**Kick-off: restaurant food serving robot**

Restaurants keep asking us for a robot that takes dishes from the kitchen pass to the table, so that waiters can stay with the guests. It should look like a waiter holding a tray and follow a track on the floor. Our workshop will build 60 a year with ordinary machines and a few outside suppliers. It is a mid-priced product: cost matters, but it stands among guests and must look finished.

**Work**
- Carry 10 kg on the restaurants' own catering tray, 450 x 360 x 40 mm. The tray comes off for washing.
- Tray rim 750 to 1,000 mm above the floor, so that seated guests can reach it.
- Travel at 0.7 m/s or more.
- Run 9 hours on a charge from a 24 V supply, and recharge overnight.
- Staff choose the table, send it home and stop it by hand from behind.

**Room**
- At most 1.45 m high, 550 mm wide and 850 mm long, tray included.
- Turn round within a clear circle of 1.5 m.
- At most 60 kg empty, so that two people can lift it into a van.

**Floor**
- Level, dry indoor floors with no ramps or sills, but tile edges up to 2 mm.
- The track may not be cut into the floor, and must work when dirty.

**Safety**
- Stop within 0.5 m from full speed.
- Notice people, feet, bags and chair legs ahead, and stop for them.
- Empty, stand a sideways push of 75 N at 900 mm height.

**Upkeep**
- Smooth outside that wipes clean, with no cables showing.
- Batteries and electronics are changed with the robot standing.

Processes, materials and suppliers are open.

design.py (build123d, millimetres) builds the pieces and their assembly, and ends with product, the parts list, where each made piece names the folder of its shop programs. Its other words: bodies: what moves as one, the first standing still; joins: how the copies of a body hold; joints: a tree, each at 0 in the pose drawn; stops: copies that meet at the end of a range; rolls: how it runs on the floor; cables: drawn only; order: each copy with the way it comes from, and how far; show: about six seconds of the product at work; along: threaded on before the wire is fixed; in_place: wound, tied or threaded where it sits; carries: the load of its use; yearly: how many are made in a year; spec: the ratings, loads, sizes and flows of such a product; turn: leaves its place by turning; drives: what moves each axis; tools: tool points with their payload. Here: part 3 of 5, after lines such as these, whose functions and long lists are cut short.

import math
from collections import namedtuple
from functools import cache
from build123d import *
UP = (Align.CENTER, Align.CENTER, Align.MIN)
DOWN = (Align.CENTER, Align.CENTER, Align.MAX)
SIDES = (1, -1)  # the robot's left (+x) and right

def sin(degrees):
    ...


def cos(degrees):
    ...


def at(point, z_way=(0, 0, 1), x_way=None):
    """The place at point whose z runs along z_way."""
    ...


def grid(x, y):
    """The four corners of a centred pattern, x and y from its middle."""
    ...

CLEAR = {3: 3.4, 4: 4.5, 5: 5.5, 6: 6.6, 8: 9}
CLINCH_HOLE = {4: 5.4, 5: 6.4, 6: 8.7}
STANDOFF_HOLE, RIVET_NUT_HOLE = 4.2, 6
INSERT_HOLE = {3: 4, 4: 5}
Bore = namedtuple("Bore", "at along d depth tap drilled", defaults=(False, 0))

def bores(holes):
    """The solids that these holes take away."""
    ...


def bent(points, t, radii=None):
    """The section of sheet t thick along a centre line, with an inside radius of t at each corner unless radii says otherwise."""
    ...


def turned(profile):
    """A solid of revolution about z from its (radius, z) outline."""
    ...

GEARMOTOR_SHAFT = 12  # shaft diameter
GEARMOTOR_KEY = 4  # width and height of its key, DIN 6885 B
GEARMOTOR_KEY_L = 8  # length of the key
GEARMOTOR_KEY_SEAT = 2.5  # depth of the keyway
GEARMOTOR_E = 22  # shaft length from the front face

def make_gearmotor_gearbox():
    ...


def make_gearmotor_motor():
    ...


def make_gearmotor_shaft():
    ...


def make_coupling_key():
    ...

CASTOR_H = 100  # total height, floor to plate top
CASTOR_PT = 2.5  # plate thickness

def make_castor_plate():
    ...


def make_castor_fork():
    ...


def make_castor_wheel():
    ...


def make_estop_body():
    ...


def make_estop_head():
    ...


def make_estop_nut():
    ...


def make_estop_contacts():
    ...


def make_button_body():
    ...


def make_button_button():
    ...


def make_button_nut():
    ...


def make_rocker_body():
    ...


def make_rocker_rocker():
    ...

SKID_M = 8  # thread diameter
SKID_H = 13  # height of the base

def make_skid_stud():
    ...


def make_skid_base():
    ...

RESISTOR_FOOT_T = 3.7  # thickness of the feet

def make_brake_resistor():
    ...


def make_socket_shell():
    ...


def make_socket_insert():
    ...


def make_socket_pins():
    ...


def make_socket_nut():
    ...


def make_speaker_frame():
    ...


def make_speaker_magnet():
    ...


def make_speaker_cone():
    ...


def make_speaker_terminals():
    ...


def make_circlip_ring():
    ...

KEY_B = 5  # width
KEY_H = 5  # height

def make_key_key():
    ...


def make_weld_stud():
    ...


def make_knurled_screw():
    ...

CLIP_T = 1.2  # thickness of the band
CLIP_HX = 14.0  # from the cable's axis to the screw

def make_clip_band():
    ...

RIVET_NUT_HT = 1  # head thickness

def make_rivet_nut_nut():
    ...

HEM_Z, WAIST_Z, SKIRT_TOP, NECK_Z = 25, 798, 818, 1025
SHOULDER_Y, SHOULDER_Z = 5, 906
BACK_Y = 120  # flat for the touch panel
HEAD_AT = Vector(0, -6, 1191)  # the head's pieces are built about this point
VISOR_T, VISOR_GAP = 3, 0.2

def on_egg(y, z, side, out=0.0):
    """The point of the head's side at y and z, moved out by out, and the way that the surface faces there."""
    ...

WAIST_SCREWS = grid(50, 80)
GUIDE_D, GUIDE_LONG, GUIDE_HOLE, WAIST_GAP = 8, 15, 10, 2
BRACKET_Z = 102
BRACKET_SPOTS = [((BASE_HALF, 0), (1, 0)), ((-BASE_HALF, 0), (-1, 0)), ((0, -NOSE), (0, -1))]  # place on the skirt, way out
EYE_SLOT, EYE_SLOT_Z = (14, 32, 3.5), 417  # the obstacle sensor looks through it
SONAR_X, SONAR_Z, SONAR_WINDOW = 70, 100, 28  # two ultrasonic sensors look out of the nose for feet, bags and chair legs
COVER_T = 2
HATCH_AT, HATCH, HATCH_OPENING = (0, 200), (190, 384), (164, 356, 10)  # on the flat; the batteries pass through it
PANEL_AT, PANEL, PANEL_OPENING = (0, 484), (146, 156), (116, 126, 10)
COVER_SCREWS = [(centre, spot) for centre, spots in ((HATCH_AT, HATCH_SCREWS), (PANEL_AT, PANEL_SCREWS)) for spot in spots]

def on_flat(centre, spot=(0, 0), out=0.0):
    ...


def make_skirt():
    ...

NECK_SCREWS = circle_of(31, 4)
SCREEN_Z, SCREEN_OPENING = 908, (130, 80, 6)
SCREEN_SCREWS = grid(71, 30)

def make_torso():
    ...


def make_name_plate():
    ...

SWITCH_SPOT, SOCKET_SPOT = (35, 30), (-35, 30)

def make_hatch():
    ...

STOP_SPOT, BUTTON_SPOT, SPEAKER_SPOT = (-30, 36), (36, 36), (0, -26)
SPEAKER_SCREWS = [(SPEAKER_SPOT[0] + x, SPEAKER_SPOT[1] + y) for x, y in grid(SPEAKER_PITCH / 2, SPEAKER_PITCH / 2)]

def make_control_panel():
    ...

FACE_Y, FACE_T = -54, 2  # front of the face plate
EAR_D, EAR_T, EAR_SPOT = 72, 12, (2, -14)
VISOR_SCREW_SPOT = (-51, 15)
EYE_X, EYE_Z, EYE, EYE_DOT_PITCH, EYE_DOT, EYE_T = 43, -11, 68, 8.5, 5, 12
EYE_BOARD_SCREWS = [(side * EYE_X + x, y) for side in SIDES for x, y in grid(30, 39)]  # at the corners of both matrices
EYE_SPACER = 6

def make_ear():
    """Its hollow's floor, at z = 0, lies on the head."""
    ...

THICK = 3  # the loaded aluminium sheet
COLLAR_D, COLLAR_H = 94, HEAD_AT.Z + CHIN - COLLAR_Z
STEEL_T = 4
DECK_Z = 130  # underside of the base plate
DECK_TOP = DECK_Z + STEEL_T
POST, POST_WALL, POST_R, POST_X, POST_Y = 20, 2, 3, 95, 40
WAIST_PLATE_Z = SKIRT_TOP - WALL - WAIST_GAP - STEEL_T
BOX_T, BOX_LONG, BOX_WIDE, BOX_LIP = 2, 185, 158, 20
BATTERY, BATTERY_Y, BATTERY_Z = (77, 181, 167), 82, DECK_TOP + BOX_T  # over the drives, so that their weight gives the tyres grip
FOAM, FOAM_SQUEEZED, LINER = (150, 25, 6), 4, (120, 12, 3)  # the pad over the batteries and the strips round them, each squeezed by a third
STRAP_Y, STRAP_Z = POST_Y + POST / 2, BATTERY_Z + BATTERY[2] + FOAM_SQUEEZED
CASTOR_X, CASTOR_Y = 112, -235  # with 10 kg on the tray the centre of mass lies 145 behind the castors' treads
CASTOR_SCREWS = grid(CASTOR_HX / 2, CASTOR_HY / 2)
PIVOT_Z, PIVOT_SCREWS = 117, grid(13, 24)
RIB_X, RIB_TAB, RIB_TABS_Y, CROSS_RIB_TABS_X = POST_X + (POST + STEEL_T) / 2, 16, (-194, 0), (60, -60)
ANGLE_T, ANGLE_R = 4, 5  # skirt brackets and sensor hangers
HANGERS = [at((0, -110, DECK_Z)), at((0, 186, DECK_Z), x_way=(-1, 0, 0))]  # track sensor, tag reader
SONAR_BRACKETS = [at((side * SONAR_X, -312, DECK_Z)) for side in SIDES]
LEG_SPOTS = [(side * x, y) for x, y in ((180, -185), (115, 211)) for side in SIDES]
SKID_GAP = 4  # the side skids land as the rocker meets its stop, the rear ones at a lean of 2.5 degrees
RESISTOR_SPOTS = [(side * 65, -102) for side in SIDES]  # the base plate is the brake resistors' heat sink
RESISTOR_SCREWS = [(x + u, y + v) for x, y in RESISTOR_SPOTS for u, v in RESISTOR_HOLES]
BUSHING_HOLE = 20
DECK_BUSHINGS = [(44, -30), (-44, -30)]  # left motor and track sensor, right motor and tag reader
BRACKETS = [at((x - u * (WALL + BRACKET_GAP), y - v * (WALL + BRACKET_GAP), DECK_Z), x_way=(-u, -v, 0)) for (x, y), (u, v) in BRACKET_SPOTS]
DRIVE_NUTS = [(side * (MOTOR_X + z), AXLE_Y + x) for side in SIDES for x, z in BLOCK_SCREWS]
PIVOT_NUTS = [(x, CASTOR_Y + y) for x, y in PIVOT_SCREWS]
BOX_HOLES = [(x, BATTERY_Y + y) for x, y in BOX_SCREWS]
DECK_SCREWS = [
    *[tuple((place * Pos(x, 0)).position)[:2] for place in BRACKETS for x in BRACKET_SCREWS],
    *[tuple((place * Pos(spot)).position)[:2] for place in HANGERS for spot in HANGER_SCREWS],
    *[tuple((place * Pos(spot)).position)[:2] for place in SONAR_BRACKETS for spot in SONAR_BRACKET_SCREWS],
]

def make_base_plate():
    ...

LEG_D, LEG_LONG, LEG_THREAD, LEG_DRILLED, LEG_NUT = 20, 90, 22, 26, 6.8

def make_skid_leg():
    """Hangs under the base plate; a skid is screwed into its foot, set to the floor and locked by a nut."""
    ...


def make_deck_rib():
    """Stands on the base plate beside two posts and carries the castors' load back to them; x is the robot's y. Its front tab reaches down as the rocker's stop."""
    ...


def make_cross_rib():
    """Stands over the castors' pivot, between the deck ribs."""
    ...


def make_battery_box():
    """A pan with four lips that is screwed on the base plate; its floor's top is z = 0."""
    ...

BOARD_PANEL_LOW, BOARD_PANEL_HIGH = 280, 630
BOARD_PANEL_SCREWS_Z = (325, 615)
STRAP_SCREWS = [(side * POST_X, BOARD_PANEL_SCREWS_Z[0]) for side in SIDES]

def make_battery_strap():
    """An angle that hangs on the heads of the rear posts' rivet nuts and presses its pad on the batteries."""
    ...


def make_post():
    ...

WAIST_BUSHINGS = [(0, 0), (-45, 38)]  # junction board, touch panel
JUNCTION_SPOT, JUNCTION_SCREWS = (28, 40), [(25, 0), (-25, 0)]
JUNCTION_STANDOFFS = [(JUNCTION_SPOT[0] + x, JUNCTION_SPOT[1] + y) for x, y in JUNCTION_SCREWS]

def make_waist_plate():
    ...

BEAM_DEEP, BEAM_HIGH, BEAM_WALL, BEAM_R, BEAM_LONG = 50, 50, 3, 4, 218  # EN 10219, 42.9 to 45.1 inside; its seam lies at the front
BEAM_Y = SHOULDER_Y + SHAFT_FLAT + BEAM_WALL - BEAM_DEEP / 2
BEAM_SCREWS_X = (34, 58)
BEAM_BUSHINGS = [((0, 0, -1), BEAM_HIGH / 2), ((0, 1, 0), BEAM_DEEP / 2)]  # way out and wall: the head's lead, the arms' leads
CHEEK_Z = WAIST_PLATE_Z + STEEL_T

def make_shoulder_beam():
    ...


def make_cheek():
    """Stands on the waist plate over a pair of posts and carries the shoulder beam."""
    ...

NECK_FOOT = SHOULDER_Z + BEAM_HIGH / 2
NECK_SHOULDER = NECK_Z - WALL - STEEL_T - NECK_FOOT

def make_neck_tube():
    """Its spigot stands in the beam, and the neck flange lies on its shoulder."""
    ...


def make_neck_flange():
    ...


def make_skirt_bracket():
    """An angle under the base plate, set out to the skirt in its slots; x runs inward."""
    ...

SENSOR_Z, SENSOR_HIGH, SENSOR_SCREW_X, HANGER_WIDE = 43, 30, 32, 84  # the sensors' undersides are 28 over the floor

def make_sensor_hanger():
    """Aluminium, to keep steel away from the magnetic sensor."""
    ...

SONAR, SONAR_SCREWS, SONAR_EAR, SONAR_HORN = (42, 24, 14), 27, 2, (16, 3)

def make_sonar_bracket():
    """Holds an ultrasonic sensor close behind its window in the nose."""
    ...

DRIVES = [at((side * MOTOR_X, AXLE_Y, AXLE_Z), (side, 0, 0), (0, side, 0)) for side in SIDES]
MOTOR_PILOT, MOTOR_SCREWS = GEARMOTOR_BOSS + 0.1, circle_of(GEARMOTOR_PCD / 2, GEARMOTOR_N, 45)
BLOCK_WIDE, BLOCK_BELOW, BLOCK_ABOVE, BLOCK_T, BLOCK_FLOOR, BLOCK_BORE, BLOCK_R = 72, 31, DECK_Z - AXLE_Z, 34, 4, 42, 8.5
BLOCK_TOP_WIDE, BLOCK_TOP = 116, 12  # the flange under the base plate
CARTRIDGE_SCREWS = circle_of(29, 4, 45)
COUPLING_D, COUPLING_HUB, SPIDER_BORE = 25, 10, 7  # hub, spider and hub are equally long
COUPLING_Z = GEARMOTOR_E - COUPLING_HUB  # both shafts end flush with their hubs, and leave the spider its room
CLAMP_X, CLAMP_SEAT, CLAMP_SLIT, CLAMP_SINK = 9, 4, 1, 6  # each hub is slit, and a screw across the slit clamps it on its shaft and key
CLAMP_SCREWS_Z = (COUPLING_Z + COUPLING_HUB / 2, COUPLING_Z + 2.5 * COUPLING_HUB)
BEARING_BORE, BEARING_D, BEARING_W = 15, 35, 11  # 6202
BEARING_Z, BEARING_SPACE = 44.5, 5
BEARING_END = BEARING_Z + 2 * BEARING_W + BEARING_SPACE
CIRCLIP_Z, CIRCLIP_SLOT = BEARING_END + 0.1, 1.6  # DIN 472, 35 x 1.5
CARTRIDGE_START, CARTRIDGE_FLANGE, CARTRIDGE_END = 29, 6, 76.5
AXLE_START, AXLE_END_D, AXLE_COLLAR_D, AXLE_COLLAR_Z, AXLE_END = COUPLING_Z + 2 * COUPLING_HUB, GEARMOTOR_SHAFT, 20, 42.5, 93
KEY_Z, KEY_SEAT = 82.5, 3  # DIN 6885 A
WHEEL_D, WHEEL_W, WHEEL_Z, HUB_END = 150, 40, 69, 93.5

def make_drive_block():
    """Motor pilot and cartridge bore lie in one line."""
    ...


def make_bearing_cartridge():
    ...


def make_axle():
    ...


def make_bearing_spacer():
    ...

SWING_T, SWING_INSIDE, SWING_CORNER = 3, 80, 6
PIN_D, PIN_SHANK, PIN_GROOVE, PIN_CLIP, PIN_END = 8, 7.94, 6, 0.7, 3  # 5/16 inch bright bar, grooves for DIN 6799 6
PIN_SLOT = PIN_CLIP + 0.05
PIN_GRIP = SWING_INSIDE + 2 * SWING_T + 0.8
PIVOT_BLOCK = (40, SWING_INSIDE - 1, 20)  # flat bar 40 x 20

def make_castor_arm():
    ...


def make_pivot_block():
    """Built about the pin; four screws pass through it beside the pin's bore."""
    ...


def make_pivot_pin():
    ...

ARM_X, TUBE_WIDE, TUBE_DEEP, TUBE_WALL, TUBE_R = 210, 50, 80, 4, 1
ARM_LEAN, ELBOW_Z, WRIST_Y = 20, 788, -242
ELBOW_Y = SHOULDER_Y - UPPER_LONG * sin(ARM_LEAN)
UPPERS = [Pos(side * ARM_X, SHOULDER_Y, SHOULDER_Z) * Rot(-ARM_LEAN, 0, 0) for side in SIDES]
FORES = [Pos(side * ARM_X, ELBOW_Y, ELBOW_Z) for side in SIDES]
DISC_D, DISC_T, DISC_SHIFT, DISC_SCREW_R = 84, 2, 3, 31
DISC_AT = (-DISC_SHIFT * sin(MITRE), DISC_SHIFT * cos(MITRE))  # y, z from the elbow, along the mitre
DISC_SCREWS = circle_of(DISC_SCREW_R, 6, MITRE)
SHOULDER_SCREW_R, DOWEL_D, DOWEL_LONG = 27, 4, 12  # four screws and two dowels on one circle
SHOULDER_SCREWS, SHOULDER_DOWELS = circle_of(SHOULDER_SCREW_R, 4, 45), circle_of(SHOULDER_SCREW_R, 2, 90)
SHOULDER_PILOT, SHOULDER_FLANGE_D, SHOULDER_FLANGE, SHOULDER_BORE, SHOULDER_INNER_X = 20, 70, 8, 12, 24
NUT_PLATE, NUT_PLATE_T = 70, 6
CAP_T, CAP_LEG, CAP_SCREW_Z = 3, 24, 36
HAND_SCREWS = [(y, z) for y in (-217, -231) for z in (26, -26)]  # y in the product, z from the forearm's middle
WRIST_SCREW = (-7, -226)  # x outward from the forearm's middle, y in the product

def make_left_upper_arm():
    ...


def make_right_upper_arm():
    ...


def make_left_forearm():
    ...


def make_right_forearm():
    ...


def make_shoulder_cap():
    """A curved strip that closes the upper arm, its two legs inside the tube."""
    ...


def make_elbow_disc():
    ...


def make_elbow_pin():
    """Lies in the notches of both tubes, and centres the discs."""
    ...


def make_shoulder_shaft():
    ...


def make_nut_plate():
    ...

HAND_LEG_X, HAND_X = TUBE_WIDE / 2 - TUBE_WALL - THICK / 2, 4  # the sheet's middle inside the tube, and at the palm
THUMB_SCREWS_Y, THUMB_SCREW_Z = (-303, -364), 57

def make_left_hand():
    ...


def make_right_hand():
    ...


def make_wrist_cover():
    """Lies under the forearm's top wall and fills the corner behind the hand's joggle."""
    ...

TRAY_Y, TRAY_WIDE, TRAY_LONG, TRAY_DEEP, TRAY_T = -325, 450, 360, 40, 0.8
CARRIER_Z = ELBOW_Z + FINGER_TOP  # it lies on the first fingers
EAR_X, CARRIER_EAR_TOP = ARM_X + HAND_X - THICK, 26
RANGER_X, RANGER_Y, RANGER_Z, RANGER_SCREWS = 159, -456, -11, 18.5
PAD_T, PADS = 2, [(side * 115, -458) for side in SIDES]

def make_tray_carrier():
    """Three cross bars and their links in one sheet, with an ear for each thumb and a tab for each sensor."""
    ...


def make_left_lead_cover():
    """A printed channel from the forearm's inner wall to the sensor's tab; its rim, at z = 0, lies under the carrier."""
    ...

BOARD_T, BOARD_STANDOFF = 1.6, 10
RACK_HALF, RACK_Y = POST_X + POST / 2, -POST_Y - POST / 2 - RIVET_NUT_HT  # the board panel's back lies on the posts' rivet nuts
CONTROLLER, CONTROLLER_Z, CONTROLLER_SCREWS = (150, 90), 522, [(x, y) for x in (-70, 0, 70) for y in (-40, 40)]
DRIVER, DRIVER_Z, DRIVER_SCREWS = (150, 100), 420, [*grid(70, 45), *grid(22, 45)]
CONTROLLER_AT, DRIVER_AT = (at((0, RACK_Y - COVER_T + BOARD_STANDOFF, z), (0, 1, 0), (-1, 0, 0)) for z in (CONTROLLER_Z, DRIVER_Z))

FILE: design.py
CONTROLLER_PLUGS = {
    "stop": (-56, 38), "button": (-42, 38), "speaker": (-28, 38), "front ranger": (-14, 38),
    "junction": (17, 38), "screen": (44, 38), "left sonar": (-58, 27), "right sonar": (58, 27),
    "charger": (-56, -38), "driver": (-27, -37), "coil": (11.5, -38), "track": (25, -38), "tag": (40, -38), "supply": (56, -37),
}
DRIVER_PLUGS = {"supply": (0, -42), "left motor": (-46, 42), "right motor": (46, 42), "controller": (0, 42)}
MOTOR_PINS, MOTOR_PIN_PITCH, BRAKE_PINS = 8, 3.96, (6, 8)  # JST VH; the brake resistor's wires end in the motor's plug, so that no motor is plugged without its brake
# Head and arms are built with their leads, which are plugged into the junction board through the touch panel's opening
JUNCTION, JUNCTION_AT = (88, 18), Pos(*JUNCTION_SPOT, WAIST_PLATE_Z + BOARD_STANDOFF)
JUNCTION_PLUGS = {"right ranger": (-36, 0), "eyes": (-11.5, 0), "controller": (9, 0), "left ranger": (36, 0)}
EYE_BOARD_OUTLINE = [(76, -44), (79, -41), (79, 41), (76, 44)]  # the half toward +x
EYE_PLUG = (0, -22)
CONTACTOR_SPOT, FUSE_SPOTS, CONTACTOR_SCREW, FUSE_SCREW = (-40, 338), [(42, 350), (42, 326)], 30, 22  # all in line with the hatch
DIODE_SPOT, DIODE_SCREW = (40, 595), 26
LOW_CLIP_X, LOW_CLIP_Z = 76, 295
RANGER_FOOT = [(32, EYE_SLOT_Z + side * 14) for side in SIDES]
UNIT_SCREWS = [(x + side * screw, z) for (x, z), screw in ((CONTACTOR_SPOT, CONTACTOR_SCREW), *[(spot, FUSE_SCREW) for spot in FUSE_SPOTS], (DIODE_SPOT, DIODE_SCREW)) for side in SIDES]
RACK_NUTS = [*UNIT_SCREWS, *[(side * (LOW_CLIP_X - CLIP_HX), LOW_CLIP_Z) for side in SIDES]]
RACK_STANDOFFS = [*[(-x, CONTROLLER_Z + y) for x, y in CONTROLLER_SCREWS], *[(-x, DRIVER_Z + y) for x, y in DRIVER_SCREWS]]
RACK_SCREWS = [(side * POST_X, z) for side in SIDES for z in BOARD_PANEL_SCREWS_Z]
FRONT_RANGER_Y = -145


def make_board_panel():
    """Built flat; x and y are the robot's x and z."""
    with BuildPart() as panel:
        with BuildSketch():
            with Locations((0, (BOARD_PANEL_LOW + BOARD_PANEL_HIGH) / 2)):
                RectangleRounded(2 * RACK_HALF, BOARD_PANEL_HIGH - BOARD_PANEL_LOW, 5)
            for d, spots in ((CLEAR[4], RACK_SCREWS), (CLEAR[3], RANGER_FOOT), (CLINCH_HOLE[4], RACK_NUTS), (STANDOFF_HOLE, RACK_STANDOFFS)):
                with Locations(*spots):
                    Circle(d / 2, mode=Mode.SUBTRACT)
        extrude(amount=COVER_T)
    return panel.part


RANGER_BRACKET_WIDE = 52
RANGER_BRACKET_HOLES = [
    *[Bore((0, FRONT_RANGER_Y, side * RANGER_SCREWS), (0, 1, 0), 3, THICK, True) for side in SIDES],
    *[Bore((x, RACK_Y - COVER_T, z - EYE_SLOT_Z), (0, -1, 0), 3, THICK, True) for x, z in RANGER_FOOT],
]


def make_ranger_bracket():
    """Reaches from the board panel to the slot in the skirt."""
    foot, face = RACK_Y - COVER_T - THICK / 2, FRONT_RANGER_Y + THICK / 2
    with BuildPart() as bracket:
        with BuildSketch():
            add(bent([(40, foot), (14, foot), (14, face), (-8, face)], THICK))
        extrude(amount=RANGER_BRACKET_WIDE / 2, both=True)
        add(bores(RANGER_BRACKET_HOLES), mode=Mode.SUBTRACT)
    return bracket.part


def board(outline, screws):
    with BuildPart() as bare:
        with BuildSketch() as shape:
            Polygon(*outline, *[(-x, y) for x, y in outline[::-1]], align=None)
            fillet(shape.vertices(), 2)
            with Locations(*screws):
                Circle(1.6, mode=Mode.SUBTRACT)
        extrude(amount=BOARD_T)
    return bare.part


def make_controller_board():
    return board([(CONTROLLER[0] / 2, -side * CONTROLLER[1] / 2) for side in SIDES], CONTROLLER_SCREWS)


def make_driver_board():
    return board([(DRIVER[0] / 2, -side * DRIVER[1] / 2) for side in SIDES], DRIVER_SCREWS)


def make_junction_board():
    return board([(JUNCTION[0] / 2, -side * JUNCTION[1] / 2) for side in SIDES], JUNCTION_SCREWS)


def make_eye_board():
    return board(EYE_BOARD_OUTLINE, EYE_BOARD_SCREWS)


# ================================================================ standard parts
HEADS = {  # across, high, key
    "ISO4762": {3: (5.5, 3, 2.5), 4: (7, 4, 3), 5: (8.5, 5, 4), 6: (10, 6, 5), 8: (13, 8, 6)},
    "ISO7380": {3: (5.7, 1.65, 2), 4: (7.6, 2.2, 2.5), 5: (9.5, 2.75, 3), 6: (10.5, 3.3, 4)},
}
# Every screw in the drives, the castors, the legs and the arms is set with medium threadlocker
SCREWS = {
    "Motor screw": ("ISO4762", 4, 10), "Cartridge screw": ("ISO4762", 5, 16), "Coupling screw": ("ISO4762", 3, 10),
    "Wheel screw": ("ISO7380", 6, 12), "Block screw": ("ISO4762", 6, 20), "Pivot screw": ("ISO4762", 6, 30),
    "Castor screw": ("ISO7380", 6, 12), "Deck screw": ("ISO4762", 4, 8), "Sensor screw": ("ISO4762", 4, 25),
    "Sonar screw": ("ISO7380", 3, 6), "Box screw": ("ISO7380", 4, 6), "Rack screw": ("ISO7380", 4, 16),
    "Clip screw": ("ISO7380", 4, 16), "Low clip screw": ("ISO7380", 4, 8), "Relay screw": ("ISO7380", 4, 8),
    "Bracket screw": ("ISO7380", 3, 6), "Board screw": ("ISO7380", 3, 6), "Ranger screw": ("ISO7380", 3, 5),
    "Skirt screw": ("ISO7380", 4, 10), "Waist screw": ("ISO4762", 4, 20), "Cover screw": ("ISO7380", 4, 6),
    "Speaker screw": ("ISO7380", 3, 5), "Torso screw": ("ISO7380", 4, 10), "Screen screw": ("ISO7380", 3, 8),
    "Shoulder screw": ("ISO4762", 6, 20), "Beam screw": ("ISO4762", 8, 12), "Cap screw": ("ISO7380", 3, 8),
    "Elbow screw": ("ISO7380", 4, 6), "Elbow centre screw": ("ISO4762", 6, 12), "Hand screw": ("ISO7380", 4, 10),
    "Wrist screw": ("ISO7380", 3, 8), "Thumb screw": ("ISO7380", 4, 8), "Head screw": ("ISO4762", 5, 25),
    "Collar screw": ("ISO4762", 5, 16), "Face screw": ("ISO7380", 3, 6), "Eye screw": ("ISO7380", 3, 16),
    "Ear screw": ("ISO4762", 5, 20), "Visor screw": ("ISO7380", 3, 8), "Leg screw": ("ISO4762", SKID_M, 20),
    "Resistor screw": ("ISO4762", 4, 8), "Lead cover screw": ("ISO7380", 3, 6),
}


@cache
def make_screw(standard, d, length):
    across, high, key = HEADS[standard][d]
    with BuildPart() as part:
        Cylinder(d / 2, length, align=DOWN)
        if standard == "ISO4762":
            Cylinder(across / 2, high, align=UP)
            chamfer(part.edges().sort_by(Axis.Z)[-1], high / 10)
        else:
            add(turned([(0, 0), (across / 2, 0), (across / 2, 0.15 * high), (0.43 * across, 0.55 * high), (0.3 * across, high), (0, high)]))
        with BuildSketch(Plane.XY.offset(high)):
            RegularPolygon(key / 2, 6, major_radius=False)
        extrude(amount=-0.55 * high, mode=Mode.SUBTRACT)
    return part.part


def screw(name):
    return make_screw(*SCREWS[name])


def make_ring(bore, outside, high):
    """A washer, a standoff or a bearing's ring."""
    return turned([(bore / 2, 0), (outside / 2, 0), (outside / 2, high), (bore / 2, high)])


def make_nut(d, flats, high):
    with BuildPart() as nut:
        with BuildSketch():
            RegularPolygon(flats / 2, 6, major_radius=False)
            Circle(d / 2, mode=Mode.SUBTRACT)
        extrude(amount=high)
    return nut.part


def make_lock_nut(d, flats, high, crown):
    with BuildPart() as nut:
        add(make_nut(d, flats, high))
        add(make_ring(d, flats - 1, high + crown))  # holds the nylon ring
    return nut.part


def make_knurled_nut():
    """DIN 466 M4; it bears with its collar."""
    return turned([(2, 0), (4, 0), (4, 5.2), (8, 5.2), (8, 9.2), (2, 9.2)])


def make_dowel():
    r, lead = DOWEL_D / 2, 0.4
    return turned([(0, 0), (r - lead, 0), (r, lead), (r, DOWEL_LONG - lead), (r - lead, DOWEL_LONG), (0, DOWEL_LONG)])


def make_insert(d, long):
    return turned([(d / 2, 0), (INSERT_HOLE[d] / 2, 0), (INSERT_HOLE[d] / 2, -long), (d / 2, -long)])


def make_clinch_nut(d, across, high):
    shank = CLINCH_HOLE[d] / 2
    return turned([(d / 2, -0.9), (shank, -0.9), (shank, 0), (across / 2, 0), (across / 2, high), (d / 2, high)])


def make_e_clip():
    with BuildPart() as clip:
        add(make_ring(PIN_GROOVE, 12, PIN_CLIP))
        Box(12, 5.3, 2, align=(Align.MIN, Align.CENTER, Align.CENTER), mode=Mode.SUBTRACT)
    return clip.part


def make_bushing(panel):
    hole, bore = BUSHING_HOLE / 2, 8.5
    with BuildPart() as bushing:
        add(turned([(bore, -5), (hole - 0.5, -5), (hole + 0.4, 0), (hole, 0), (hole, panel), (hole + 2, panel), (hole + 2, panel + 1.5), (bore, panel + 1.5)]))
        Box(2 * hole, 3, 3 * STEEL_T, align=(Align.MIN, Align.CENTER, Align.CENTER), mode=Mode.SUBTRACT)  # slit, so that it closes to snap in
    return bushing.part


def make_pad():
    return turned([(0, 0), (6, 0), (5, -PAD_T), (0, -PAD_T)])


def make_coupling():
    """Two hubs and their spider as one solid"""
    r, start, hub = COUPLING_D / 2, COUPLING_Z, COUPLING_HUB
    with BuildPart() as coupling:
        with Locations((0, 0, start)):
            Cylinder(r, 3 * hub, align=UP)
        for k, bore in enumerate((GEARMOTOR_SHAFT, SPIDER_BORE, AXLE_END_D)):
            with Locations((0, 0, start + k * hub)):
                Cylinder(bore / 2, hub, align=UP, mode=Mode.SUBTRACT)
        with Locations((0, 0, start + 1.5 * hub)):  # the spider shows between the jaws
            with PolarLocations(r, 4, 45):
                Box(1, 3, hub, mode=Mode.SUBTRACT)
        with Locations(*[(0, 0, z) for z in CLAMP_SCREWS_Z]):
            Box(GEARMOTOR_KEY, GEARMOTOR_SHAFT / 2 - GEARMOTOR_KEY_SEAT + GEARMOTOR_KEY + 0.3, hub, align=(Align.CENTER, Align.MAX, Align.CENTER), mode=Mode.SUBTRACT)
            Box(r, CLAMP_SLIT, hub, align=(Align.MIN, Align.CENTER, Align.CENTER), mode=Mode.SUBTRACT)
        with Locations(*[(GEARMOTOR_KEY, 0, start + 1.5 * hub + end * (hub + CLAMP_SLIT) / 2) for end in SIDES]):  # cross slits free the clamps from the jaws
            Box(r, COUPLING_D, CLAMP_SLIT, align=(Align.MIN, Align.CENTER, Align.CENTER), mode=Mode.SUBTRACT)
        steps = ((CLAMP_SINK, r - CLAMP_SEAT), (CLEAR[3], r), (3, COUPLING_D))
        for d, depth in steps:
            add(bores([Bore((CLAMP_X, -r, z), (0, 1, 0), d, depth) for z in CLAMP_SCREWS_Z]), mode=Mode.SUBTRACT)
    return coupling.part


RIM_D = 122


def make_wheel_centre():
    bore, rim, inner, outer = BEARING_BORE / 2, RIM_D / 2, WHEEL_Z - WHEEL_W / 2, WHEEL_Z + WHEEL_W / 2
    with BuildPart() as centre:
        add(turned([(bore, BEARING_END), (10.5, BEARING_END), (10.5, CARTRIDGE_END + 2), (rim - 4, CARTRIDGE_END + 2), (rim - 4, inner), (rim, inner), (rim, outer),
                    (rim - 4, outer), (rim - 4, outer - 6), (17, outer - 6), (16, HUB_END), (bore, HUB_END)]))
        with PolarLocations(38, 6):
            Cylinder(11, HUB_END, align=UP, mode=Mode.SUBTRACT)
        Box(KEY_B, bore + KEY_H - KEY_SEAT + 0.3, HUB_END, align=(Align.CENTER, Align.MAX, Align.MIN), mode=Mode.SUBTRACT)
    return centre.part


def make_tyre():
    with BuildPart() as tyre:
        with Locations((0, 0, WHEEL_Z)):
            Cylinder(WHEEL_D / 2, WHEEL_W)
            fillet(tyre.edges().filter_by(GeomType.CIRCLE), 6)
            Cylinder(RIM_D / 2, WHEEL_W, mode=Mode.SUBTRACT)
    return tyre.part


BATTERY_X, POLE_X, POLE_Y = BATTERY[0] / 2, 26, -80  # the poles stand at the front, where the strap never passes
POLE, POLE_WELL, TERMINAL = (12, 3, 14), (20, 22, 14), (18, 18, 17)


def make_battery():
    with BuildPart() as battery:
        Box(*BATTERY, align=UP)
        fillet(battery.edges(), 2.5)
        with Locations(*[(side * POLE_X, POLE_Y, BATTERY[2]) for side in SIDES]):
            Box(*POLE_WELL, align=DOWN, mode=Mode.SUBTRACT)
            Box(*POLE, align=DOWN)
    return battery.part


def make_terminal():
    """A clamp on a battery's pole, shut in its cover; its bolt, and the fuse in the one for the plus pole, are not drawn"""
    with BuildPart() as terminal:
        Box(*TERMINAL, align=UP)
        fillet(terminal.edges().filter_by(Axis.Z) + terminal.edges().group_by(Axis.Z)[-1], 2)
        Box(*POLE, align=UP, mode=Mode.SUBTRACT)
    return terminal.part


def make_foam(size):
    with BuildPart() as foam:
        Box(*size, align=DOWN)
    return foam.part


SENSOR_DEEP, TRACK_SENSOR, TAG_READER = 20, 160, 90


def make_sensor_bar(length):
    with BuildPart() as bar:
        Box(length, SENSOR_HIGH, SENSOR_DEEP, align=UP)
        fillet(bar.edges().filter_by(Axis.X), 2)
        with Locations(*[(side * SENSOR_SCREW_X, 0) for side in SIDES]):
            Cylinder(CLEAR[4] / 2, SENSOR_DEEP, align=UP, mode=Mode.SUBTRACT)
    return bar.part


RANGER, RANGER_EAR = (29.5, 13, 13.5), 1.5


def make_ranger():
    with BuildPart() as ranger:
        with BuildSketch():
            SlotCenterToCenter(2 * RANGER_SCREWS, 7.5)
            with Locations(*[(side * RANGER_SCREWS, 0) for side in SIDES]):
                Circle(1.6, mode=Mode.SUBTRACT)
        extrude(amount=RANGER_EAR)
        Box(*RANGER, align=UP)
        with Locations(*[(side * 9, 0, RANGER[2]) for side in SIDES]):  # sender and receiver
            Cylinder(3.5, 1, align=DOWN, mode=Mode.SUBTRACT)
    return ranger.part


def make_sonar():
    with BuildPart() as sonar:
        with BuildSketch():
            SlotCenterToCenter(2 * SONAR_SCREWS, 9)
            with Locations(*[(side * SONAR_SCREWS, 0) for side in SIDES]):
                Circle(CLEAR[3] / 2, mode=Mode.SUBTRACT)
        extrude(amount=SONAR_EAR)
        Box(*SONAR, align=UP)
        Cylinder(SONAR_HORN[0] / 2, SONAR[2] + SONAR_HORN[1], align=UP)  # the closed transducer
    return sonar.part


FLANGE_T, CONTACTOR, FUSE, DIODE = 2, (48, 33, 36), (32, 16, 22), (40, 20, 14)
CONTACTOR_TABS = {"in": (12, 9), "out": (-12, 9), "coil plus": (12, -9), "coil minus": (-12, -9)}
FUSE_TABS = {"in": (-10, 0), "out": (10, 0)}
DIODE_TABS = {"anode": (12, 0), "cathode": (-12, 0)}
TAB = (6.3, 0.8, 8)


def flanged_box(size, screw_x, tabs):
    with BuildPart() as unit:
        with BuildSketch():
            RectangleRounded(2 * screw_x + 10, size[1], 4)
            with Locations(*[(side * screw_x, 0) for side in SIDES]):
                Circle(CLEAR[4] / 2, mode=Mode.SUBTRACT)
        extrude(amount=FLANGE_T)
        Box(*size, align=UP)
        with Locations(*[(x, y, size[2]) for x, y in tabs.values()]):
            Box(*TAB, align=UP)
    return unit.part


def make_contactor():
    return flanged_box(CONTACTOR, CONTACTOR_SCREW, CONTACTOR_TABS)


def make_fuse_holder():
    return flanged_box(FUSE, FUSE_SCREW, FUSE_TABS)


def make_charge_diode():
    return flanged_box(DIODE, DIODE_SCREW, DIODE_TABS)


SCREEN_BEZEL, SCREEN_BODY = (156, 100, 5), (126, 76, 22)


def make_touch_panel():
    with BuildPart() as panel:
        Box(*SCREEN_BEZEL, align=UP)
        fillet(panel.edges().filter_by(Axis.Z), 6)
        Box(*SCREEN_BODY, align=DOWN)
        with Locations((0, 0, SCREEN_BEZEL[2])):  # 5 inch glass
            Box(110, 64, 1, align=DOWN, mode=Mode.SUBTRACT)
        with Locations(*SCREEN_SCREWS):
            Cylinder(1.8, SCREEN_BEZEL[2], align=UP, mode=Mode.SUBTRACT)
    return panel.part


def make_matrix():
    with BuildPart() as matrix:
        Box(EYE, EYE, EYE_T, align=UP)
        with Locations((0, 0, EYE_T)):
            with GridLocations(EYE_DOT_PITCH, EYE_DOT_PITCH, 8, 8):
                Cylinder(EYE_DOT / 2, 1, align=DOWN, mode=Mode.SUBTRACT)
    return matrix.part


def make_matrix_dots():
    """The cast resin that fills the matrix's 64 wells."""
    with BuildPart() as dots:
        with Locations((0, 0, EYE_T)):
            with GridLocations(EYE_DOT_PITCH, EYE_DOT_PITCH, 8, 8):
                Cylinder(EYE_DOT / 2, 1, align=DOWN)
    return dots.part


TRAY_FOOT, TRAY_MOUTH, TRAY_CORNER, TRAY_ROLL = 23, 13, 34, 4  # how far floor and wall lie in from the rim


def make_tray():
    def basin(inset):
        with BuildPart() as solid:
            for z, back in ((inset, TRAY_FOOT + inset), (TRAY_DEEP, TRAY_MOUTH + inset)):
                with BuildSketch(Plane.XY.offset(z)):
                    RectangleRounded(TRAY_WIDE - 2 * back, TRAY_LONG - 2 * back, TRAY_CORNER + 12 - back)
            loft()
            fillet(solid.edges().group_by(Axis.Z)[0], 8 - inset)
        return solid.part

    outside, inside = basin(0), basin(TRAY_T)
    with BuildPart() as tray:
        with BuildSketch(Plane.XY.offset(TRAY_DEEP)):
            RectangleRounded(TRAY_WIDE, TRAY_LONG, TRAY_CORNER)
        extrude(amount=-TRAY_ROLL)
        fillet(tray.edges().filter_by(Plane.XY), TRAY_ROLL / 2 - 0.2)
        with BuildSketch(Plane.XY.offset(TRAY_DEEP - TRAY_T)):
            RectangleRounded(TRAY_WIDE - 2 * TRAY_ROLL, TRAY_LONG - 2 * TRAY_ROLL, TRAY_CORNER - TRAY_ROLL)
        extrude(amount=-TRAY_ROLL, mode=Mode.SUBTRACT)
        add(outside)
        add(inside, mode=Mode.SUBTRACT)
    return tray.part


SCARF_TOP, SCARF_BAND, SCARF_T, SCARF_FOLDS = 27, 6, 2, (0, 0, 5, 2, 6, 2, 5, 0)  # heights count from the torso's top

SCARF_HEM = [(86, -58), (84, -49), (82, -29), (79, -7), (68, 2), (59, 3), (56, 3), (56, 3), (56, 3), (56, 3), (56, 3), (56, 3), (56, 3)]  # radius and height, from front to back


def make_scarf():
    hem, inside = SCARF_HEM + SCARF_HEM[-2:0:-1], COLLAR_D / 2 - SCARF_T / 2  # knotted tight

    def fold(k, out):
        t, top = max(k - 1, 0) / (len(SCARF_FOLDS) - 2), SCARF_TOP - SCARF_BAND * (k > 0)
        rows = [(inside + (r - inside) * t + SCARF_FOLDS[k] + out, top + (z - top) * t) for r, z in hem]
        points = [(r * sin(360 * n / len(hem)), -r * cos(360 * n / len(hem)), z) for n, (r, z) in enumerate(rows)]
        return Wire([Edge.make_spline(points, periodic=True, parameters=list(range(len(points) + 1)))])

    folds = range(len(SCARF_FOLDS))
    rings = [*[fold(k, SCARF_T) for k in folds], *[fold(k, 0) for k in reversed(folds)]]
    with BuildPart() as scarf:
        add(Solid(Shell([Face.make_surface_from_curves(a, b) for a, b in zip(rings, rings[1:] + rings[:1])])).fix())
        with Locations(at((-inside - 7, 18, 16), (-5, 2, -2))):  # the knot and its end
            Cone(9, 2.5, 30, align=UP)
    return scarf.part


DISH_T = 1
WOK_AT, WOK_TURN, WOK_D, WOK_H = (-90, -362), -24, 210, 66
POT_AT, POT_TURN, POT_D, POT_H, POT_HANDLE_Z = (102, -368), -45, 160, 112, 60
POT_LUG_WIDE, POT_LUG_T, POT_LUG_TURN = 22, 2, -10  # three rests for a pan


def make_wok():
    r = WOK_D / 2
    with BuildPart() as wok:
        with BuildSketch(Plane.XZ):
            with BuildLine():
                for lift in (0, DISH_T):
                    Line((0, lift), (45, lift))
                    RadiusArc((45, lift), (r - lift, WOK_H), -r)
                Line((0, 0), (0, DISH_T))
                Line((r, WOK_H), (r - DISH_T, WOK_H))
            make_face()
        revolve(axis=Axis.Z)
        for side in SIDES:
            with BuildLine() as handle:
                ThreePointArc((-36, side * (r - 7), WOK_H - 2), (0, side * (r + 4), WOK_H + 32), (36, side * (r - 7), WOK_H - 2))
            with BuildSketch(Plane(handle.line @ 0, z_dir=handle.line % 0)):
                Circle(2.2)
            sweep(path=handle.line)
    return wok.part


def make_pot():
    r = POT_D / 2
    wall = [(r - 6, 0), (r, 8), (r - 3, 22), (r - 18, 32), (r - 21, 70), (r - 18, 92), (r - 8, 102), (r - 6, POT_H)]
    with BuildPart() as pot:
        with BuildSketch(Plane.XZ):
            with BuildLine():
                inner = [(x - DISH_T, max(z, DISH_T)) for x, z in wall]
                Spline(*wall)
                Spline(*inner)
                Polyline(wall[0], (0, 0), (0, DISH_T), inner[0])
                Line(wall[-1], inner[-1])
            make_face()
        revolve(axis=Axis.Z)
        for side in SIDES:
            with BuildLine() as handle:
                ThreePointArc((-24, side * (r - 28), POT_HANDLE_Z), (0, side * (r + 6), POT_HANDLE_Z), (24, side * (r - 28), POT_HANDLE_Z))
            with BuildSketch(Plane(handle.line @ 0, z_dir=handle.line % 0)):
                Circle(4)
            sweep(path=handle.line)
        with BuildSketch(*[Plane.XZ.rotated((0, 0, POT_LUG_TURN + 120 * k)) for k in range(3)]):
            add(bent([(r - 6.5, POT_H - 6), (r - 6.5, POT_H + 8), (r - 22, POT_H + 2), (r - 22, POT_H - 8)], POT_LUG_T, [1, 1]))
        extrude(amount=POT_LUG_WIDE / 2, both=True)
    return pot.part


# ================================================================ places
ABOVE, BELOW, FRONT, BACK, LEFT, RIGHT = (0, 0, 1), (0, 0, -1), (0, -1, 0), (0, 1, 0), (1, 0, 0), (-1, 0, 0)
CASTORS = [Pos(side * CASTOR_X, CASTOR_Y, CASTOR_H) for side in SIDES]
TRAILING = Rot(0, 0, -90)
SWING_AT = Pos(0, CASTOR_Y, 0)
PIN_AT = at((0, CASTOR_Y, PIVOT_Z), BACK, BELOW)
SONARS = [place * at((0, 0, SONAR_Z - DECK_Z), FRONT, LEFT) for place in SONAR_BRACKETS]
SENSORS = [place * at((0, 0, SENSOR_Z - DECK_Z), FRONT, LEFT) for place in HANGERS]
LEGS = [Pos(x, y, DECK_Z - LEG_LONG / 2) for x, y in LEG_SPOTS]
SKIDS = [Pos(x, y, SKID_GAP + SKID_H) for x, y in LEG_SPOTS]
RESISTORS = [Pos(x, y, DECK_TOP) for x, y in RESISTOR_SPOTS]
BATTERIES = [Pos(side * BATTERY_X, BATTERY_Y, BATTERY_Z) for side in SIDES]
PLUS_POLES, MINUS_POLES = ([place * Pos(side * POLE_X, POLE_Y, BATTERY[2] - POLE[2]) for place in BATTERIES] for side in SIDES)
LINER_WALLS = [(LEFT, BOX_WIDE / 2), (RIGHT, BOX_WIDE / 2), (BACK, BOX_LONG / 2), (FRONT, BOX_LONG / 2)]
LINERS = [at(Vector(0, BATTERY_Y, BATTERY_Z + BOX_LIP / 2 + 1) + Vector(out) * far, out, Vector(out).cross(Vector(ABOVE))) for out, far in LINER_WALLS]
RACK_FRONT = at((0, RACK_Y - COVER_T, 0), FRONT, LEFT)
CONTACTOR_AT, FUSE_AT, CHARGE_FUSE_AT, DIODE_AT = (at((x, RACK_Y, z), BACK, RIGHT) for x, z in (CONTACTOR_SPOT, *FUSE_SPOTS, DIODE_SPOT))
CLIPS = [
    *[at((side * LOW_CLIP_X, RACK_Y, LOW_CLIP_Z), BACK, (-side, 0, 0)) for side in SIDES],
    *[at((side * (POST_X - CLIP_HX), POST_Y + POST / 2 + RIVET_NUT_HT, BOARD_PANEL_SCREWS_Z[1]), BACK, (side, 0, 0)) for side in SIDES],
]
CLIP_SCREWS = [place * Pos(CLIP_HX, 0, 2 * CLIP_T + 0.2) for place in CLIPS]
RANGERS = [at((0, FRONT_RANGER_Y, EYE_SLOT_Z), FRONT, ABOVE), *[at((side * RANGER_X, RANGER_Y, CARRIER_Z + RANGER_Z), FRONT, LEFT) for side in SIDES]]
STOP_AT, BUTTON_AT = (on_flat(PANEL_AT, spot, COVER_T) for spot in (STOP_SPOT, BUTTON_SPOT))
SWITCH_AT, SOCKET_AT = on_flat(HATCH_AT, SWITCH_SPOT, COVER_T) * Rot(0, 0, 90), on_flat(HATCH_AT, SOCKET_SPOT)
SHORT_STANDOFF = 8
SPEAKER_OUT = COVER_T - SHORT_STANDOFF - 0.8
SPEAKER_AT = on_flat(PANEL_AT, SPEAKER_SPOT, SPEAKER_OUT)
SCREEN_AT = at((0, BACK_Y, SCREEN_Z), BACK, RIGHT)
SHOULDERS = [at((side * (ARM_X - TUBE_WIDE / 2), SHOULDER_Y, SHOULDER_Z), (-side, 0, 0), BACK) for side in SIDES]
ELBOWS = [at((side * ARM_X, ELBOW_Y + DISC_AT[0], ELBOW_Z + DISC_AT[1]), LEFT, BACK) for side in SIDES]
HANDS = [Pos(side * ARM_X, 0, ELBOW_Z) for side in SIDES]
DISC_FACE = TUBE_WIDE / 2 + DISC_T
COVER_Z = TUBE_DEEP / 2 - TUBE_WALL - THICK / 2
HEAD = Pos(HEAD_AT)
FACE_AT = HEAD * at((0, FACE_Y, 0), FRONT, LEFT)
EYE_BOARD_Y = FACE_Y + FACE_T + EYE_SPACER
EYE_BOARD_AT = HEAD * at((0, EYE_BOARD_Y, EYE_Z), BACK, RIGHT)
EYES = [HEAD * at((side * EYE_X, EYE_BOARD_Y, EYE_Z), FRONT, LEFT) for side in SIDES]
EARS = [HEAD * at(*on_egg(*EAR_SPOT, side)) for side in SIDES]
VISOR_SCREWS = [HEAD * at(*on_egg(*VISOR_SCREW_SPOT, side, VISOR_GAP + VISOR_T)) for side in SIDES]
SKIRT_SCREWS = [at((x, y, BRACKET_Z), (u, v, 0)) for (x, y), (u, v) in BRACKET_SPOTS]
BOARDS = [(CONTROLLER_AT, CONTROLLER_SCREWS), (DRIVER_AT, DRIVER_SCREWS), (JUNCTION_AT, JUNCTION_SCREWS)]
WASHER_T, SKIRT_WASHER_T = 1.6, 1
FLIP = Rot(180, 0, 0)

if __name__ == "__main__":
    post, cheek, bushing, skirt_bracket, hanger, clip = make_post(), make_cheek(), make_bushing(STEEL_T), make_skirt_bracket(), make_sensor_hanger(), make_clip_band()
    block, cartridge, axle, spacer = make_drive_block(), make_bearing_cartridge(), make_axle(), make_bearing_spacer()
    gearbox, motor, motor_shaft = make_gearmotor_gearbox(), make_gearmotor_motor(), make_gearmotor_shaft()
    inner_ring, outer_ring = make_ring(BEARING_BORE, 21.4, BEARING_W), make_ring(21.6, BEARING_D, BEARING_W)
    coupling, circlip, key, wheel_centre, tyre = make_coupling(), make_circlip_ring(), make_key_key(), make_wheel_centre(), make_tyre()
    castor_plate, castor_fork, castor_wheel, battery, ranger = make_castor_plate(), make_castor_fork(), make_castor_wheel(), make_battery(), make_ranger()
    shaft, nut_plate, cap, disc, pin, wrist_cover = make_shoulder_shaft(), make_nut_plate(), make_shoulder_cap(), make_elbow_disc(), make_elbow_pin(), make_wrist_cover()
    ear, matrix, dots, pad, e_clip = make_ear(), make_matrix(), make_matrix_dots(), make_pad(), make_e_clip()
    large_washer, castor_washer, guide, dowel = make_ring(6.4, 18, WASHER_T), make_ring(6.4, 12, WASHER_T), make_ring(4.3, GUIDE_D, GUIDE_LONG), make_dowel()
    sonar, sonar_bracket, strap_screw, eye_spacer, eye_nut = make_sonar(), make_sonar_bracket(), make_knurled_screw(), make_ring(3.2, 6, EYE_SPACER), make_lock_nut(3, 5.5, 2.4, 1.5)
    tray_stud, tray_spacer, tray_nut = make_weld_stud(), make_ring(6.4, 18, PAD_T), make_knurled_nut()
    large_nut, small_nut, ear_nut, post_nut = make_clinch_nut(6, 11, 4), make_clinch_nut(4, 7.9, 2), make_lock_nut(5, 8, 4.7, 1.5), make_rivet_nut_nut()
    large_insert, small_insert, skirt_washer, fuse_holder = make_insert(4, 4), make_insert(3, 3), make_ring(4.3, 12, SKIRT_WASHER_T), make_fuse_holder()
    long_standoff, short_standoff = make_ring(3, STANDOFF_HOLE, BOARD_STANDOFF), make_ring(3, STANDOFF_HOLE, SHORT_STANDOFF)
    head_nut, beam_bushing, liner, rib = make_clinch_nut(5, 8.7, 2), make_bushing(BEAM_WALL), make_foam(LINER), make_deck_rib()
    leg, skid_stud, skid_base, skid_nut = make_skid_leg(), make_skid_stud(), make_skid_base(), make_nut(SKID_M, 13, LEG_NUT)
    coupling_key, resistor, pole_terminal = make_coupling_key(), make_brake_resistor(), make_terminal()
    bearings = [drive * Pos(0, 0, z) for drive in DRIVES for z in (BEARING_Z, BEARING_END - BEARING_W)]
    assembly = Compound(children=[
        Pos() * make_base_plate(),  # Base plate-1
        *[Pos(x, y, DECK_TOP) * large_nut for x, y in DRIVE_NUTS + PIVOT_NUTS],  # Deck nut
        *[Pos(x, y, DECK_Z) * Rot(0, 0, 180 * (y > 0)) * post for x, y in grid(POST_X, POST_Y)],  # Post
        *[at((x, y + math.copysign(POST / 2, y), z), (0, y, 0)) * post_nut for x, y in grid(POST_X, POST_Y) for z in BOARD_PANEL_SCREWS_Z],  # Post nut
        *[at((side * RIB_X, 0, DECK_TOP), LEFT, BACK) * rib for side in SIDES],  # Deck rib
        at((0, CASTOR_Y, DECK_TOP), FRONT, LEFT) * make_cross_rib(),  # Cross rib-1
        Pos(0, 0, WAIST_PLATE_Z) * make_waist_plate(),  # Waist plate-1
        *[Pos(x, y, WAIST_PLATE_Z) * long_standoff for x, y in JUNCTION_STANDOFFS],  # Junction standoff
        *[at((side * POST_X, BEAM_Y, CHEEK_Z), LEFT, BACK) * cheek for side in SIDES],  # Cheek
        Pos(0, BEAM_Y, SHOULDER_Z) * make_shoulder_beam(),  # Shoulder beam-1
        Pos(0, 0, NECK_FOOT) * make_neck_tube(),  # Neck tube-1
        Pos(0, 0, NECK_FOOT + NECK_SHOULDER) * make_neck_flange(),  # Neck flange-1
        *[Pos(x, y, z) * bushing for z, spots in ((DECK_Z, DECK_BUSHINGS), (WAIST_PLATE_Z, WAIST_BUSHINGS)) for x, y in spots],  # Snap bushing
        *[Pos(0, BEAM_Y, SHOULDER_Z) * at(Vector(out) * (wall - BEAM_WALL), out, LEFT) * beam_bushing for out, wall in BEAM_BUSHINGS],  # Beam bushing
        *[drive * block for drive in DRIVES],  # Drive block
        *[drive * gearbox for drive in DRIVES],  # Gearbox
        *[drive * Rot(0, 0, -90 * side) * motor for side, drive in zip(SIDES, DRIVES)],  # Motor
        *[drive * motor_shaft for drive in DRIVES],  # Gearbox shaft
        *[drive * Pos(x, y, BLOCK_FLOOR) * screw("Motor screw") for drive in DRIVES for x, y in MOTOR_SCREWS],  # Motor screw
        *[drive * coupling for drive in DRIVES],  # Coupling
        *[drive * Pos(0, GEARMOTOR_KEY_SEAT - GEARMOTOR_SHAFT / 2, z) * coupling_key for drive in DRIVES for z in (GEARMOTOR_E - GEARMOTOR_KEY_L, AXLE_START)],  # Coupling key
        *[drive * at((CLAMP_X, -CLAMP_SEAT, z), FRONT) * screw("Coupling screw") for drive in DRIVES for z in CLAMP_SCREWS_Z],  # Coupling screw
        *[drive * cartridge for drive in DRIVES],  # Bearing cartridge
        *[drive * Pos(x, y, BLOCK_T + CARTRIDGE_FLANGE) * screw("Cartridge screw") for drive in DRIVES for x, y in CARTRIDGE_SCREWS],  # Cartridge screw
        *[drive * axle for drive in DRIVES],  # Axle
        *[place * inner_ring for place in bearings],  # Bearing inner ring
        *[place * outer_ring for place in bearings],  # Bearing outer ring
        *[drive * Pos(0, 0, BEARING_Z + BEARING_W) * spacer for drive in DRIVES],  # Bearing spacer
        *[drive * Pos(0, 0, CIRCLIP_Z) * circlip for drive in DRIVES],  # Circlip
        *[drive * at((0, KEY_SEAT - BEARING_BORE / 2, KEY_Z), FRONT, ABOVE) * key for drive in DRIVES],  # Key
        *[drive * wheel_centre for drive in DRIVES],  # Wheel centre
        *[drive * tyre for drive in DRIVES],  # Tyre
        *[drive * Pos(0, 0, HUB_END) * large_washer for drive in DRIVES],  # Wheel washer
        *[drive * Pos(0, 0, HUB_END + WASHER_T) * screw("Wheel screw") for drive in DRIVES],  # Wheel screw
        *[Pos(x, y, DECK_Z - BLOCK_TOP) * FLIP * screw("Block screw") for x, y in DRIVE_NUTS],  # Block screw
        *[place * castor_plate for place in CASTORS],  # Castor plate
        *[place * TRAILING * castor_fork for place in CASTORS],  # Castor fork
        *[place * TRAILING * castor_wheel for place in CASTORS],  # Castor wheel
        *[place * Pos(x, y, -CASTOR_PT - WASHER_T) * castor_washer for place in CASTORS for x, y in CASTOR_SCREWS],  # Castor washer
        *[place * Pos(x, y, -CASTOR_PT - WASHER_T) * FLIP * screw("Castor screw") for place in CASTORS for x, y in CASTOR_SCREWS],  # Castor screw
        SWING_AT * make_castor_arm(),  # Castor arm-1
        *[place * Pos(x, y, SWING_T) * large_nut for place in CASTORS for x, y in CASTOR_SCREWS],  # Castor nut
        Pos(0, CASTOR_Y, PIVOT_Z) * make_pivot_block(),  # Pivot block-1
        *[Pos(x, y, DECK_Z - PIVOT_BLOCK[2]) * FLIP * screw("Pivot screw") for x, y in PIVOT_NUTS],  # Pivot screw
        PIN_AT * make_pivot_pin(),  # Pivot pin-1
        *[PIN_AT * Pos(0, 0, end * (PIN_GRIP + PIN_SLOT) / 2 - PIN_CLIP / 2) * e_clip for end in SIDES],  # Pivot clip
        *[place * leg for place in LEGS],  # Skid leg
        *[Pos(x, y, DECK_TOP) * screw("Leg screw") for x, y in LEG_SPOTS],  # Leg screw
        *[place * skid_stud for place in SKIDS],  # Skid stud
        *[place * skid_base for place in SKIDS],  # Skid base
        *[place * Pos(0, 0, -LEG_LONG / 2 - LEG_NUT) * skid_nut for place in LEGS],  # Skid nut
        *[place * resistor for place in RESISTORS],  # Brake resistor
        *[Pos(x, y, DECK_TOP + RESISTOR_FOOT_T) * screw("Resistor screw") for x, y in RESISTOR_SCREWS],  # Resistor screw
        *[place * skirt_bracket for place in BRACKETS],  # Skirt bracket
        *[place * hanger for place in HANGERS],  # Sensor hanger
        *[Pos(x, y, DECK_Z - ANGLE_T) * FLIP * screw("Deck screw") for x, y in DECK_SCREWS],  # Deck screw
        SENSORS[0] * make_sensor_bar(TRACK_SENSOR),  # Track sensor-1
        SENSORS[1] * make_sensor_bar(TAG_READER),  # Tag reader-1
        *[place * Pos(side * SENSOR_SCREW_X, 0, SENSOR_DEEP) * screw("Sensor screw") for place in SENSORS for side in SIDES],  # Sensor screw
        *[place * sonar_bracket for place in SONAR_BRACKETS],  # Sonar bracket
        *[place * sonar for place in SONARS],  # Ultrasonic sensor
        *[place * Pos(side * SONAR_SCREWS, 0, SONAR_EAR) * screw("Sonar screw") for place in SONARS for side in SIDES],  # Sonar screw
        *[place * battery for place in BATTERIES],  # Battery
        *[place * pole_terminal for place in PLUS_POLES],  # Fused terminal
        *[place * pole_terminal for place in MINUS_POLES],  # Covered terminal
        Pos(0, STRAP_Y, STRAP_Z) * make_battery_strap(),  # Battery strap-1
        *[at((x, STRAP_Y + THICK, z), BACK) * strap_screw for x, z in STRAP_SCREWS],  # Strap screw
        Pos(0, STRAP_Y + 2 * THICK + FOAM[1] / 2, STRAP_Z) * make_foam(FOAM),  # Battery pad-1
        Pos(0, BATTERY_Y, BATTERY_Z) * make_battery_box(),  # Battery box-1
        *[place * liner for place in LINERS],  # Battery liner
        *[Pos(x, y, BATTERY_Z) * screw("Box screw") for x, y in BOX_HOLES],  # Box screw
        RACK_FRONT * Pos(0, 0, -COVER_T) * make_board_panel(),  # Board panel-1
        *[RACK_FRONT * Pos(x, z) * screw("Rack screw") for x, z in RACK_SCREWS],  # Rack screw
        *[RACK_FRONT * Pos(x, z) * FLIP * long_standoff for x, z in RACK_STANDOFFS],  # Board standoff
        *[RACK_FRONT * Pos(x, z) * small_nut for x, z in RACK_NUTS],  # Rack nut
        CONTROLLER_AT * make_controller_board(),  # Controller board-1
        DRIVER_AT * make_driver_board(),  # Driver board-1
        JUNCTION_AT * make_junction_board(),  # Junction board-1
        *[place * Pos(x, y, BOARD_T) * screw("Board screw") for place, spots in BOARDS for x, y in spots],  # Board screw
        CONTACTOR_AT * make_contactor(),  # Contactor-1
        FUSE_AT * fuse_holder,  # Fuse holder-1
        CHARGE_FUSE_AT * fuse_holder,  # Charge fuse holder-1
        DIODE_AT * make_charge_diode(),  # Charge diode-1
        *[at((x, RACK_Y + FLANGE_T, z), BACK) * screw("Relay screw") for x, z in UNIT_SCREWS],  # Relay screw
        Pos(0, 0, EYE_SLOT_Z) * make_ranger_bracket(),  # Ranger bracket-1
        *[at((x, RACK_Y, z), BACK) * screw("Bracket screw") for x, z in RANGER_FOOT],  # Bracket screw
        *[place * ranger for place in RANGERS],  # Obstacle sensor
        *[place * Pos(side * RANGER_SCREWS, 0, RANGER_EAR) * screw("Ranger screw") for place in RANGERS for side in SIDES],  # Ranger screw
        *[place * clip for place in CLIPS],  # Cable clip
        *[place * screw("Low clip screw") for place in CLIP_SCREWS[:2]],  # Low clip screw
        *[place * screw("Clip screw") for place in CLIP_SCREWS[2:]],  # Clip screw
        Pos() * make_skirt(),  # Skirt-1
        *[on_flat(centre, spot) * large_insert for centre, spot in COVER_SCREWS],  # Cover insert
        *[place * skirt_washer for place in SKIRT_SCREWS],  # Skirt washer
        *[place * Pos(0, 0, SKIRT_WASHER_T) * screw("Skirt screw") for place in SKIRT_SCREWS],  # Skirt screw
        *[Pos(x, y, CHEEK_Z) * guide for x, y in WAIST_SCREWS],  # Skirt guide
        *[Pos(x, y, CHEEK_Z + GUIDE_LONG) * screw("Waist screw") for x, y in WAIST_SCREWS],  # Waist screw
        Pos() * make_name_plate(),  # Name plate-1
        on_flat(HATCH_AT) * make_hatch(),  # Hatch-1
        SWITCH_AT * make_rocker_body(),  # Main switch body-1
        SWITCH_AT * make_rocker_rocker(),  # Main switch rocker-1
        SOCKET_AT * make_socket_shell(),  # Charge socket shell-1
        SOCKET_AT * make_socket_insert(),  # Charge socket insert-1
        SOCKET_AT * make_socket_pins(),  # Charge socket pins-1
        SOCKET_AT * make_socket_nut(),  # Charge socket nut-1
        on_flat(PANEL_AT) * make_control_panel(),  # Control panel-1
        STOP_AT * make_estop_body(),  # Stop button body-1
        STOP_AT * make_estop_head(),  # Stop button head-1
        STOP_AT * make_estop_nut(),  # Stop button nut-1
        STOP_AT * make_estop_contacts(),  # Stop button contacts-1
        BUTTON_AT * make_button_body(),  # Return button body-1
        BUTTON_AT * make_button_button(),  # Return button-1
        BUTTON_AT * make_button_nut(),  # Return button nut-1
        SPEAKER_AT * make_speaker_frame(),  # Speaker frame-1
        SPEAKER_AT * make_speaker_magnet(),  # Speaker magnet-1
        SPEAKER_AT * make_speaker_cone(),  # Speaker cone-1
        SPEAKER_AT * make_speaker_terminals(),  # Speaker terminals-1
        *[on_flat(PANEL_AT, spot, COVER_T) * FLIP * short_standoff for spot in SPEAKER_SCREWS],  # Speaker standoff
        *[on_flat(PANEL_AT, spot, SPEAKER_OUT) * FLIP * screw("Speaker screw") for spot in SPEAKER_SCREWS],  # Speaker screw
        *[on_flat(centre, spot, COVER_T) * screw("Cover screw") for centre, spot in COVER_SCREWS],  # Cover screw
        Pos() * make_torso(),  # Torso-1
        *[Pos(x, y, NECK_Z) * skirt_washer for x, y in NECK_SCREWS],  # Torso washer
        *[Pos(x, y, NECK_Z + SKIRT_WASHER_T) * screw("Torso screw") for x, y in NECK_SCREWS],  # Torso screw
        *[SCREEN_AT * Pos(x, y) * small_insert for x, y in SCREEN_SCREWS],  # Screen insert
        SCREEN_AT * make_touch_panel(),  # Touch panel-1
        *[SCREEN_AT * Pos(x, y, SCREEN_BEZEL[2]) * screw("Screen screw") for x, y in SCREEN_SCREWS],  # Screen screw
        *[place * shaft for place in SHOULDERS],  # Shoulder shaft
        *[place * Pos(x, y, SHOULDER_FLANGE - DOWEL_LONG) * dowel for place in SHOULDERS for x, y in SHOULDER_DOWELS],  # Shoulder dowel
        *[place * Pos(0, 0, -TUBE_WALL - NUT_PLATE_T) * nut_plate for place in SHOULDERS],  # Nut plate
        *[place * Pos(x, y, SHOULDER_FLANGE) * screw("Shoulder screw") for place in SHOULDERS for x, y in SHOULDER_SCREWS],  # Shoulder screw
        *[at((side * x, BEAM_Y + BEAM_DEEP / 2, SHOULDER_Z), BACK) * screw("Beam screw") for side in SIDES for x in BEAM_SCREWS_X],  # Beam screw
        UPPERS[0] * make_left_upper_arm(),  # Left upper arm-1
        UPPERS[1] * make_right_upper_arm(),  # Right upper arm-1
        *[place * cap for place in UPPERS],  # Shoulder cap
        *[place * at((0, -TUBE_DEEP / 2, CAP_SCREW_Z), FRONT) * screw("Cap screw") for place in UPPERS],  # Cap screw
        FORES[0] * make_left_forearm(),  # Left forearm-1
        FORES[1] * make_right_forearm(),  # Right forearm-1
        *[place * pin for place in ELBOWS],  # Elbow pin
        *[place * Pos(0, 0, face * (DISC_FACE - DISC_T / 2)) * disc for place in ELBOWS for face in SIDES],  # Elbow disc
        *[place * at((x, y, face * DISC_FACE), (0, 0, face)) * screw("Elbow screw") for place in ELBOWS for face in SIDES for x, y in DISC_SCREWS],  # Elbow screw
        *[place * at((0, 0, face * DISC_FACE), (0, 0, face)) * screw("Elbow centre screw") for place in ELBOWS for face in SIDES],  # Elbow centre screw
        HANDS[0] * make_left_hand(),  # Left hand-1
        HANDS[1] * make_right_hand(),  # Right hand-1
        *[place * at((side * (HAND_LEG_X - THICK / 2), y, z), (-side, 0, 0)) * small_nut for side, place in zip(SIDES, HANDS) for y, z in HAND_SCREWS],  # Hand nut
        *[place * at((side * TUBE_WIDE / 2, y, z), (side, 0, 0)) * screw("Hand screw") for side, place in zip(SIDES, HANDS) for y, z in HAND_SCREWS],  # Hand screw
        *[place * Pos(0, 0, COVER_Z) * Rot(0, 90 - 90 * side, 0) * wrist_cover for side, place in zip(SIDES, HANDS)],  # Wrist cover
        *[place * Pos(side * WRIST_SCREW[0], WRIST_SCREW[1], TUBE_DEEP / 2) * screw("Wrist screw") for side, place in zip(SIDES, HANDS)],  # Wrist screw
        Pos(0, 0, CARRIER_Z) * make_tray_carrier(),  # Tray carrier-1
        *[at((side * (EAR_X - THICK / 2), y, ELBOW_Z + THUMB_SCREW_Z), (-side, 0, 0)) * small_nut for side in SIDES for y in THUMB_SCREWS_Y],  # Carrier nut
        *[place * at((side * (HAND_X + THICK / 2), y, THUMB_SCREW_Z), (side, 0, 0)) * screw("Thumb screw") for side, place in zip(SIDES, HANDS) for y in THUMB_SCREWS_Y],  # Thumb screw
        Pos(0, 0, CARRIER_Z) * make_left_lead_cover(),  # Left lead cover-1
